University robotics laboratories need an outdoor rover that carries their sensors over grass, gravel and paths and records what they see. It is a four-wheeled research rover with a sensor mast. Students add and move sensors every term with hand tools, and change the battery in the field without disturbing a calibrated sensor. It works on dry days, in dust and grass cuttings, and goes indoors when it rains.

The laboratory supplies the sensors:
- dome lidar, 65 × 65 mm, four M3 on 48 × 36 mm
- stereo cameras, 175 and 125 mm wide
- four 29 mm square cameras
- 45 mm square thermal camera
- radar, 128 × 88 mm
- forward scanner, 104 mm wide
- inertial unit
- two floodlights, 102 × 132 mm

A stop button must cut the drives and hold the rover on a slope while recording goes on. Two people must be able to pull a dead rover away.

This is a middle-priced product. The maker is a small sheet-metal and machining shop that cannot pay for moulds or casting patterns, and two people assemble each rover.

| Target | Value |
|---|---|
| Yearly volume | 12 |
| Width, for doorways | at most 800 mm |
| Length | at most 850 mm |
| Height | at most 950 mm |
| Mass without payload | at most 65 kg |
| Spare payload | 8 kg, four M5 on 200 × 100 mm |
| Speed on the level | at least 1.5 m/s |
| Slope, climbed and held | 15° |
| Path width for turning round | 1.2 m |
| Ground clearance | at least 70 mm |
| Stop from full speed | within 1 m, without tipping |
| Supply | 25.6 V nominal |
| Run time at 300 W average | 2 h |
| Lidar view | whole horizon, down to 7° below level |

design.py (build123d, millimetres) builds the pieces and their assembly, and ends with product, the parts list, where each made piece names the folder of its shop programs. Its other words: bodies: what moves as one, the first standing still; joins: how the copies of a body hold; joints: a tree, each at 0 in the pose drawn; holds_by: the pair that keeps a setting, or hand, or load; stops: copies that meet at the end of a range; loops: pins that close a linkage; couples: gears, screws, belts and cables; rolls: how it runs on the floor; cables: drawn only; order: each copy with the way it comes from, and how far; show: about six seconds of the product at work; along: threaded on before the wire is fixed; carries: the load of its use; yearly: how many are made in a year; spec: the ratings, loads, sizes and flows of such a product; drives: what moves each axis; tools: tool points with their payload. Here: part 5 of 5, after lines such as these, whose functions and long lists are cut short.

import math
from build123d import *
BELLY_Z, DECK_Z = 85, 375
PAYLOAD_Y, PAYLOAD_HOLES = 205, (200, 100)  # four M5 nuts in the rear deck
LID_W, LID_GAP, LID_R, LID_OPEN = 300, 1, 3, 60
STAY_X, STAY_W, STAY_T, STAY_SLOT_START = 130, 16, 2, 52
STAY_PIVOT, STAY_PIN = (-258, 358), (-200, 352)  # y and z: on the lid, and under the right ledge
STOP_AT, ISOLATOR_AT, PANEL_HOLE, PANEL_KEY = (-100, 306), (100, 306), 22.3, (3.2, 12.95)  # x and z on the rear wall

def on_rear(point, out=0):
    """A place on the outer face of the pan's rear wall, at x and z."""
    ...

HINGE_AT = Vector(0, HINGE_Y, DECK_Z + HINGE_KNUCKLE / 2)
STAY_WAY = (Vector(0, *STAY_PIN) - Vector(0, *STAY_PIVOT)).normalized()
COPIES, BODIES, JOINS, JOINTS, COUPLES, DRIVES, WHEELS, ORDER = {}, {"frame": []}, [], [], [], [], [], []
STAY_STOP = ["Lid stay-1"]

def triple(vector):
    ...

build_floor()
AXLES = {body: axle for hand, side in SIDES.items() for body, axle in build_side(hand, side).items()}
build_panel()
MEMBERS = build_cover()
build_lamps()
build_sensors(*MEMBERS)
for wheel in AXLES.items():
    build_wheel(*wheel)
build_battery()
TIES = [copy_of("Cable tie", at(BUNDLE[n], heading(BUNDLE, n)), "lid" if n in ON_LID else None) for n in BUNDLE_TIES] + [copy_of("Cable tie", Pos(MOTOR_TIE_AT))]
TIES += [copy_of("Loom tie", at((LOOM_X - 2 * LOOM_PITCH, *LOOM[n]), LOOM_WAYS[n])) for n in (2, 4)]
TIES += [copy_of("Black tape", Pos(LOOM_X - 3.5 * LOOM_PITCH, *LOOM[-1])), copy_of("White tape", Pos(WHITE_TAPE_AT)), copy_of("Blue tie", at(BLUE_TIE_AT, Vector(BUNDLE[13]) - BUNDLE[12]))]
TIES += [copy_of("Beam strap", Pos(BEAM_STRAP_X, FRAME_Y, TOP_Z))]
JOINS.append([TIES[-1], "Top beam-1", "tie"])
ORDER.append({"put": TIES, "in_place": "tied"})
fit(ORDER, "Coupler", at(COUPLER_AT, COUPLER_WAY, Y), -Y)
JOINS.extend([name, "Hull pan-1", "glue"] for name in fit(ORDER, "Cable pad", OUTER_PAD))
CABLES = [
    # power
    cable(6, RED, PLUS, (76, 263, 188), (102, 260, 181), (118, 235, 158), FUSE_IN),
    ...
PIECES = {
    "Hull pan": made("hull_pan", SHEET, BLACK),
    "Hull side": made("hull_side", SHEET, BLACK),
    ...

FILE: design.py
product = {
    "name": "Four-wheel research rover with sensor gantry",
    "yearly": 12,
    "pieces": PIECES,
    "bodies": BODIES,
    "joins": JOINS,
    "joints": JOINTS + [
        {"name": "lid", "type": "hinge", "on": "frame", "moves": "lid", "at": triple(HINGE_AT), "axis": [-1, 0, 0], "range": [0, LID_OPEN], "holds_by": ["Nylon washer M5-4", "Lid stay-1"]},
        {"name": "stay", "type": "hinge", "on": "lid", "moves": "stay", "at": [STAY_X, *STAY_PIVOT], "axis": [-1, 0, 0]},  # led by the pin in its slot
        {"name": "stop", "type": "slide", "on": "frame", "moves": "stop head", "at": triple(on_rear(STOP_AT).position), "axis": [0, -1, 0], "range": [0, 5], "holds_by": ["Stop head-1", "Stop body-1"]},
        {"name": "isolator", "type": "hinge", "on": "frame", "moves": "isolator knob", "at": triple(on_rear(ISOLATOR_AT).position), "axis": [0, 1, 0], "range": [0, 90], "holds_by": ["Isolator knob-1", "Isolator body-1"]},
    ],
    "stops": [{"joint": "lid", "at": 0, "between": ["Magnet-2", "Lid ledge-2"]}, {"joint": "lid", "at": LID_OPEN, "between": STAY_STOP}],
    "loops": [{"between": ["stay", "frame"], "type": "slot", "at": [STAY_X, *STAY_PIN], "axis": [1, 0, 0], "along": [round(v, 5) for v in STAY_WAY]}],
    "couples": COUPLES,
    "drives": DRIVES,
    "rolls": {"along": [0, -1, 0], "wheels": WHEELS, "driven_by": "left front wheel"},
    "tools": [{"on": "Cover-1", "at": [0, PAYLOAD_Y, DECK_Z], "payload_kg": 8}],
    "carries": [{"on": ["Cover-1"], "newtons": 80}],
    "cables": CABLES,
    "order": ORDER,
    "show": [
        {"light": True, "seconds": 0.5},
        {"move": {"left motor": 540, "right motor": 540}, "seconds": 2.2},
        {"move": {"left motor": 0, "right motor": 0}, "seconds": 2.2},
        {"move": {"lid": 35}, "seconds": 0.8},
        {"move": {"lid": 0}, "seconds": 0.7},
    ],
    "spec": {"grams": 52000, "volts": 25.6, "watts": 300, "run_hours": 2},
}
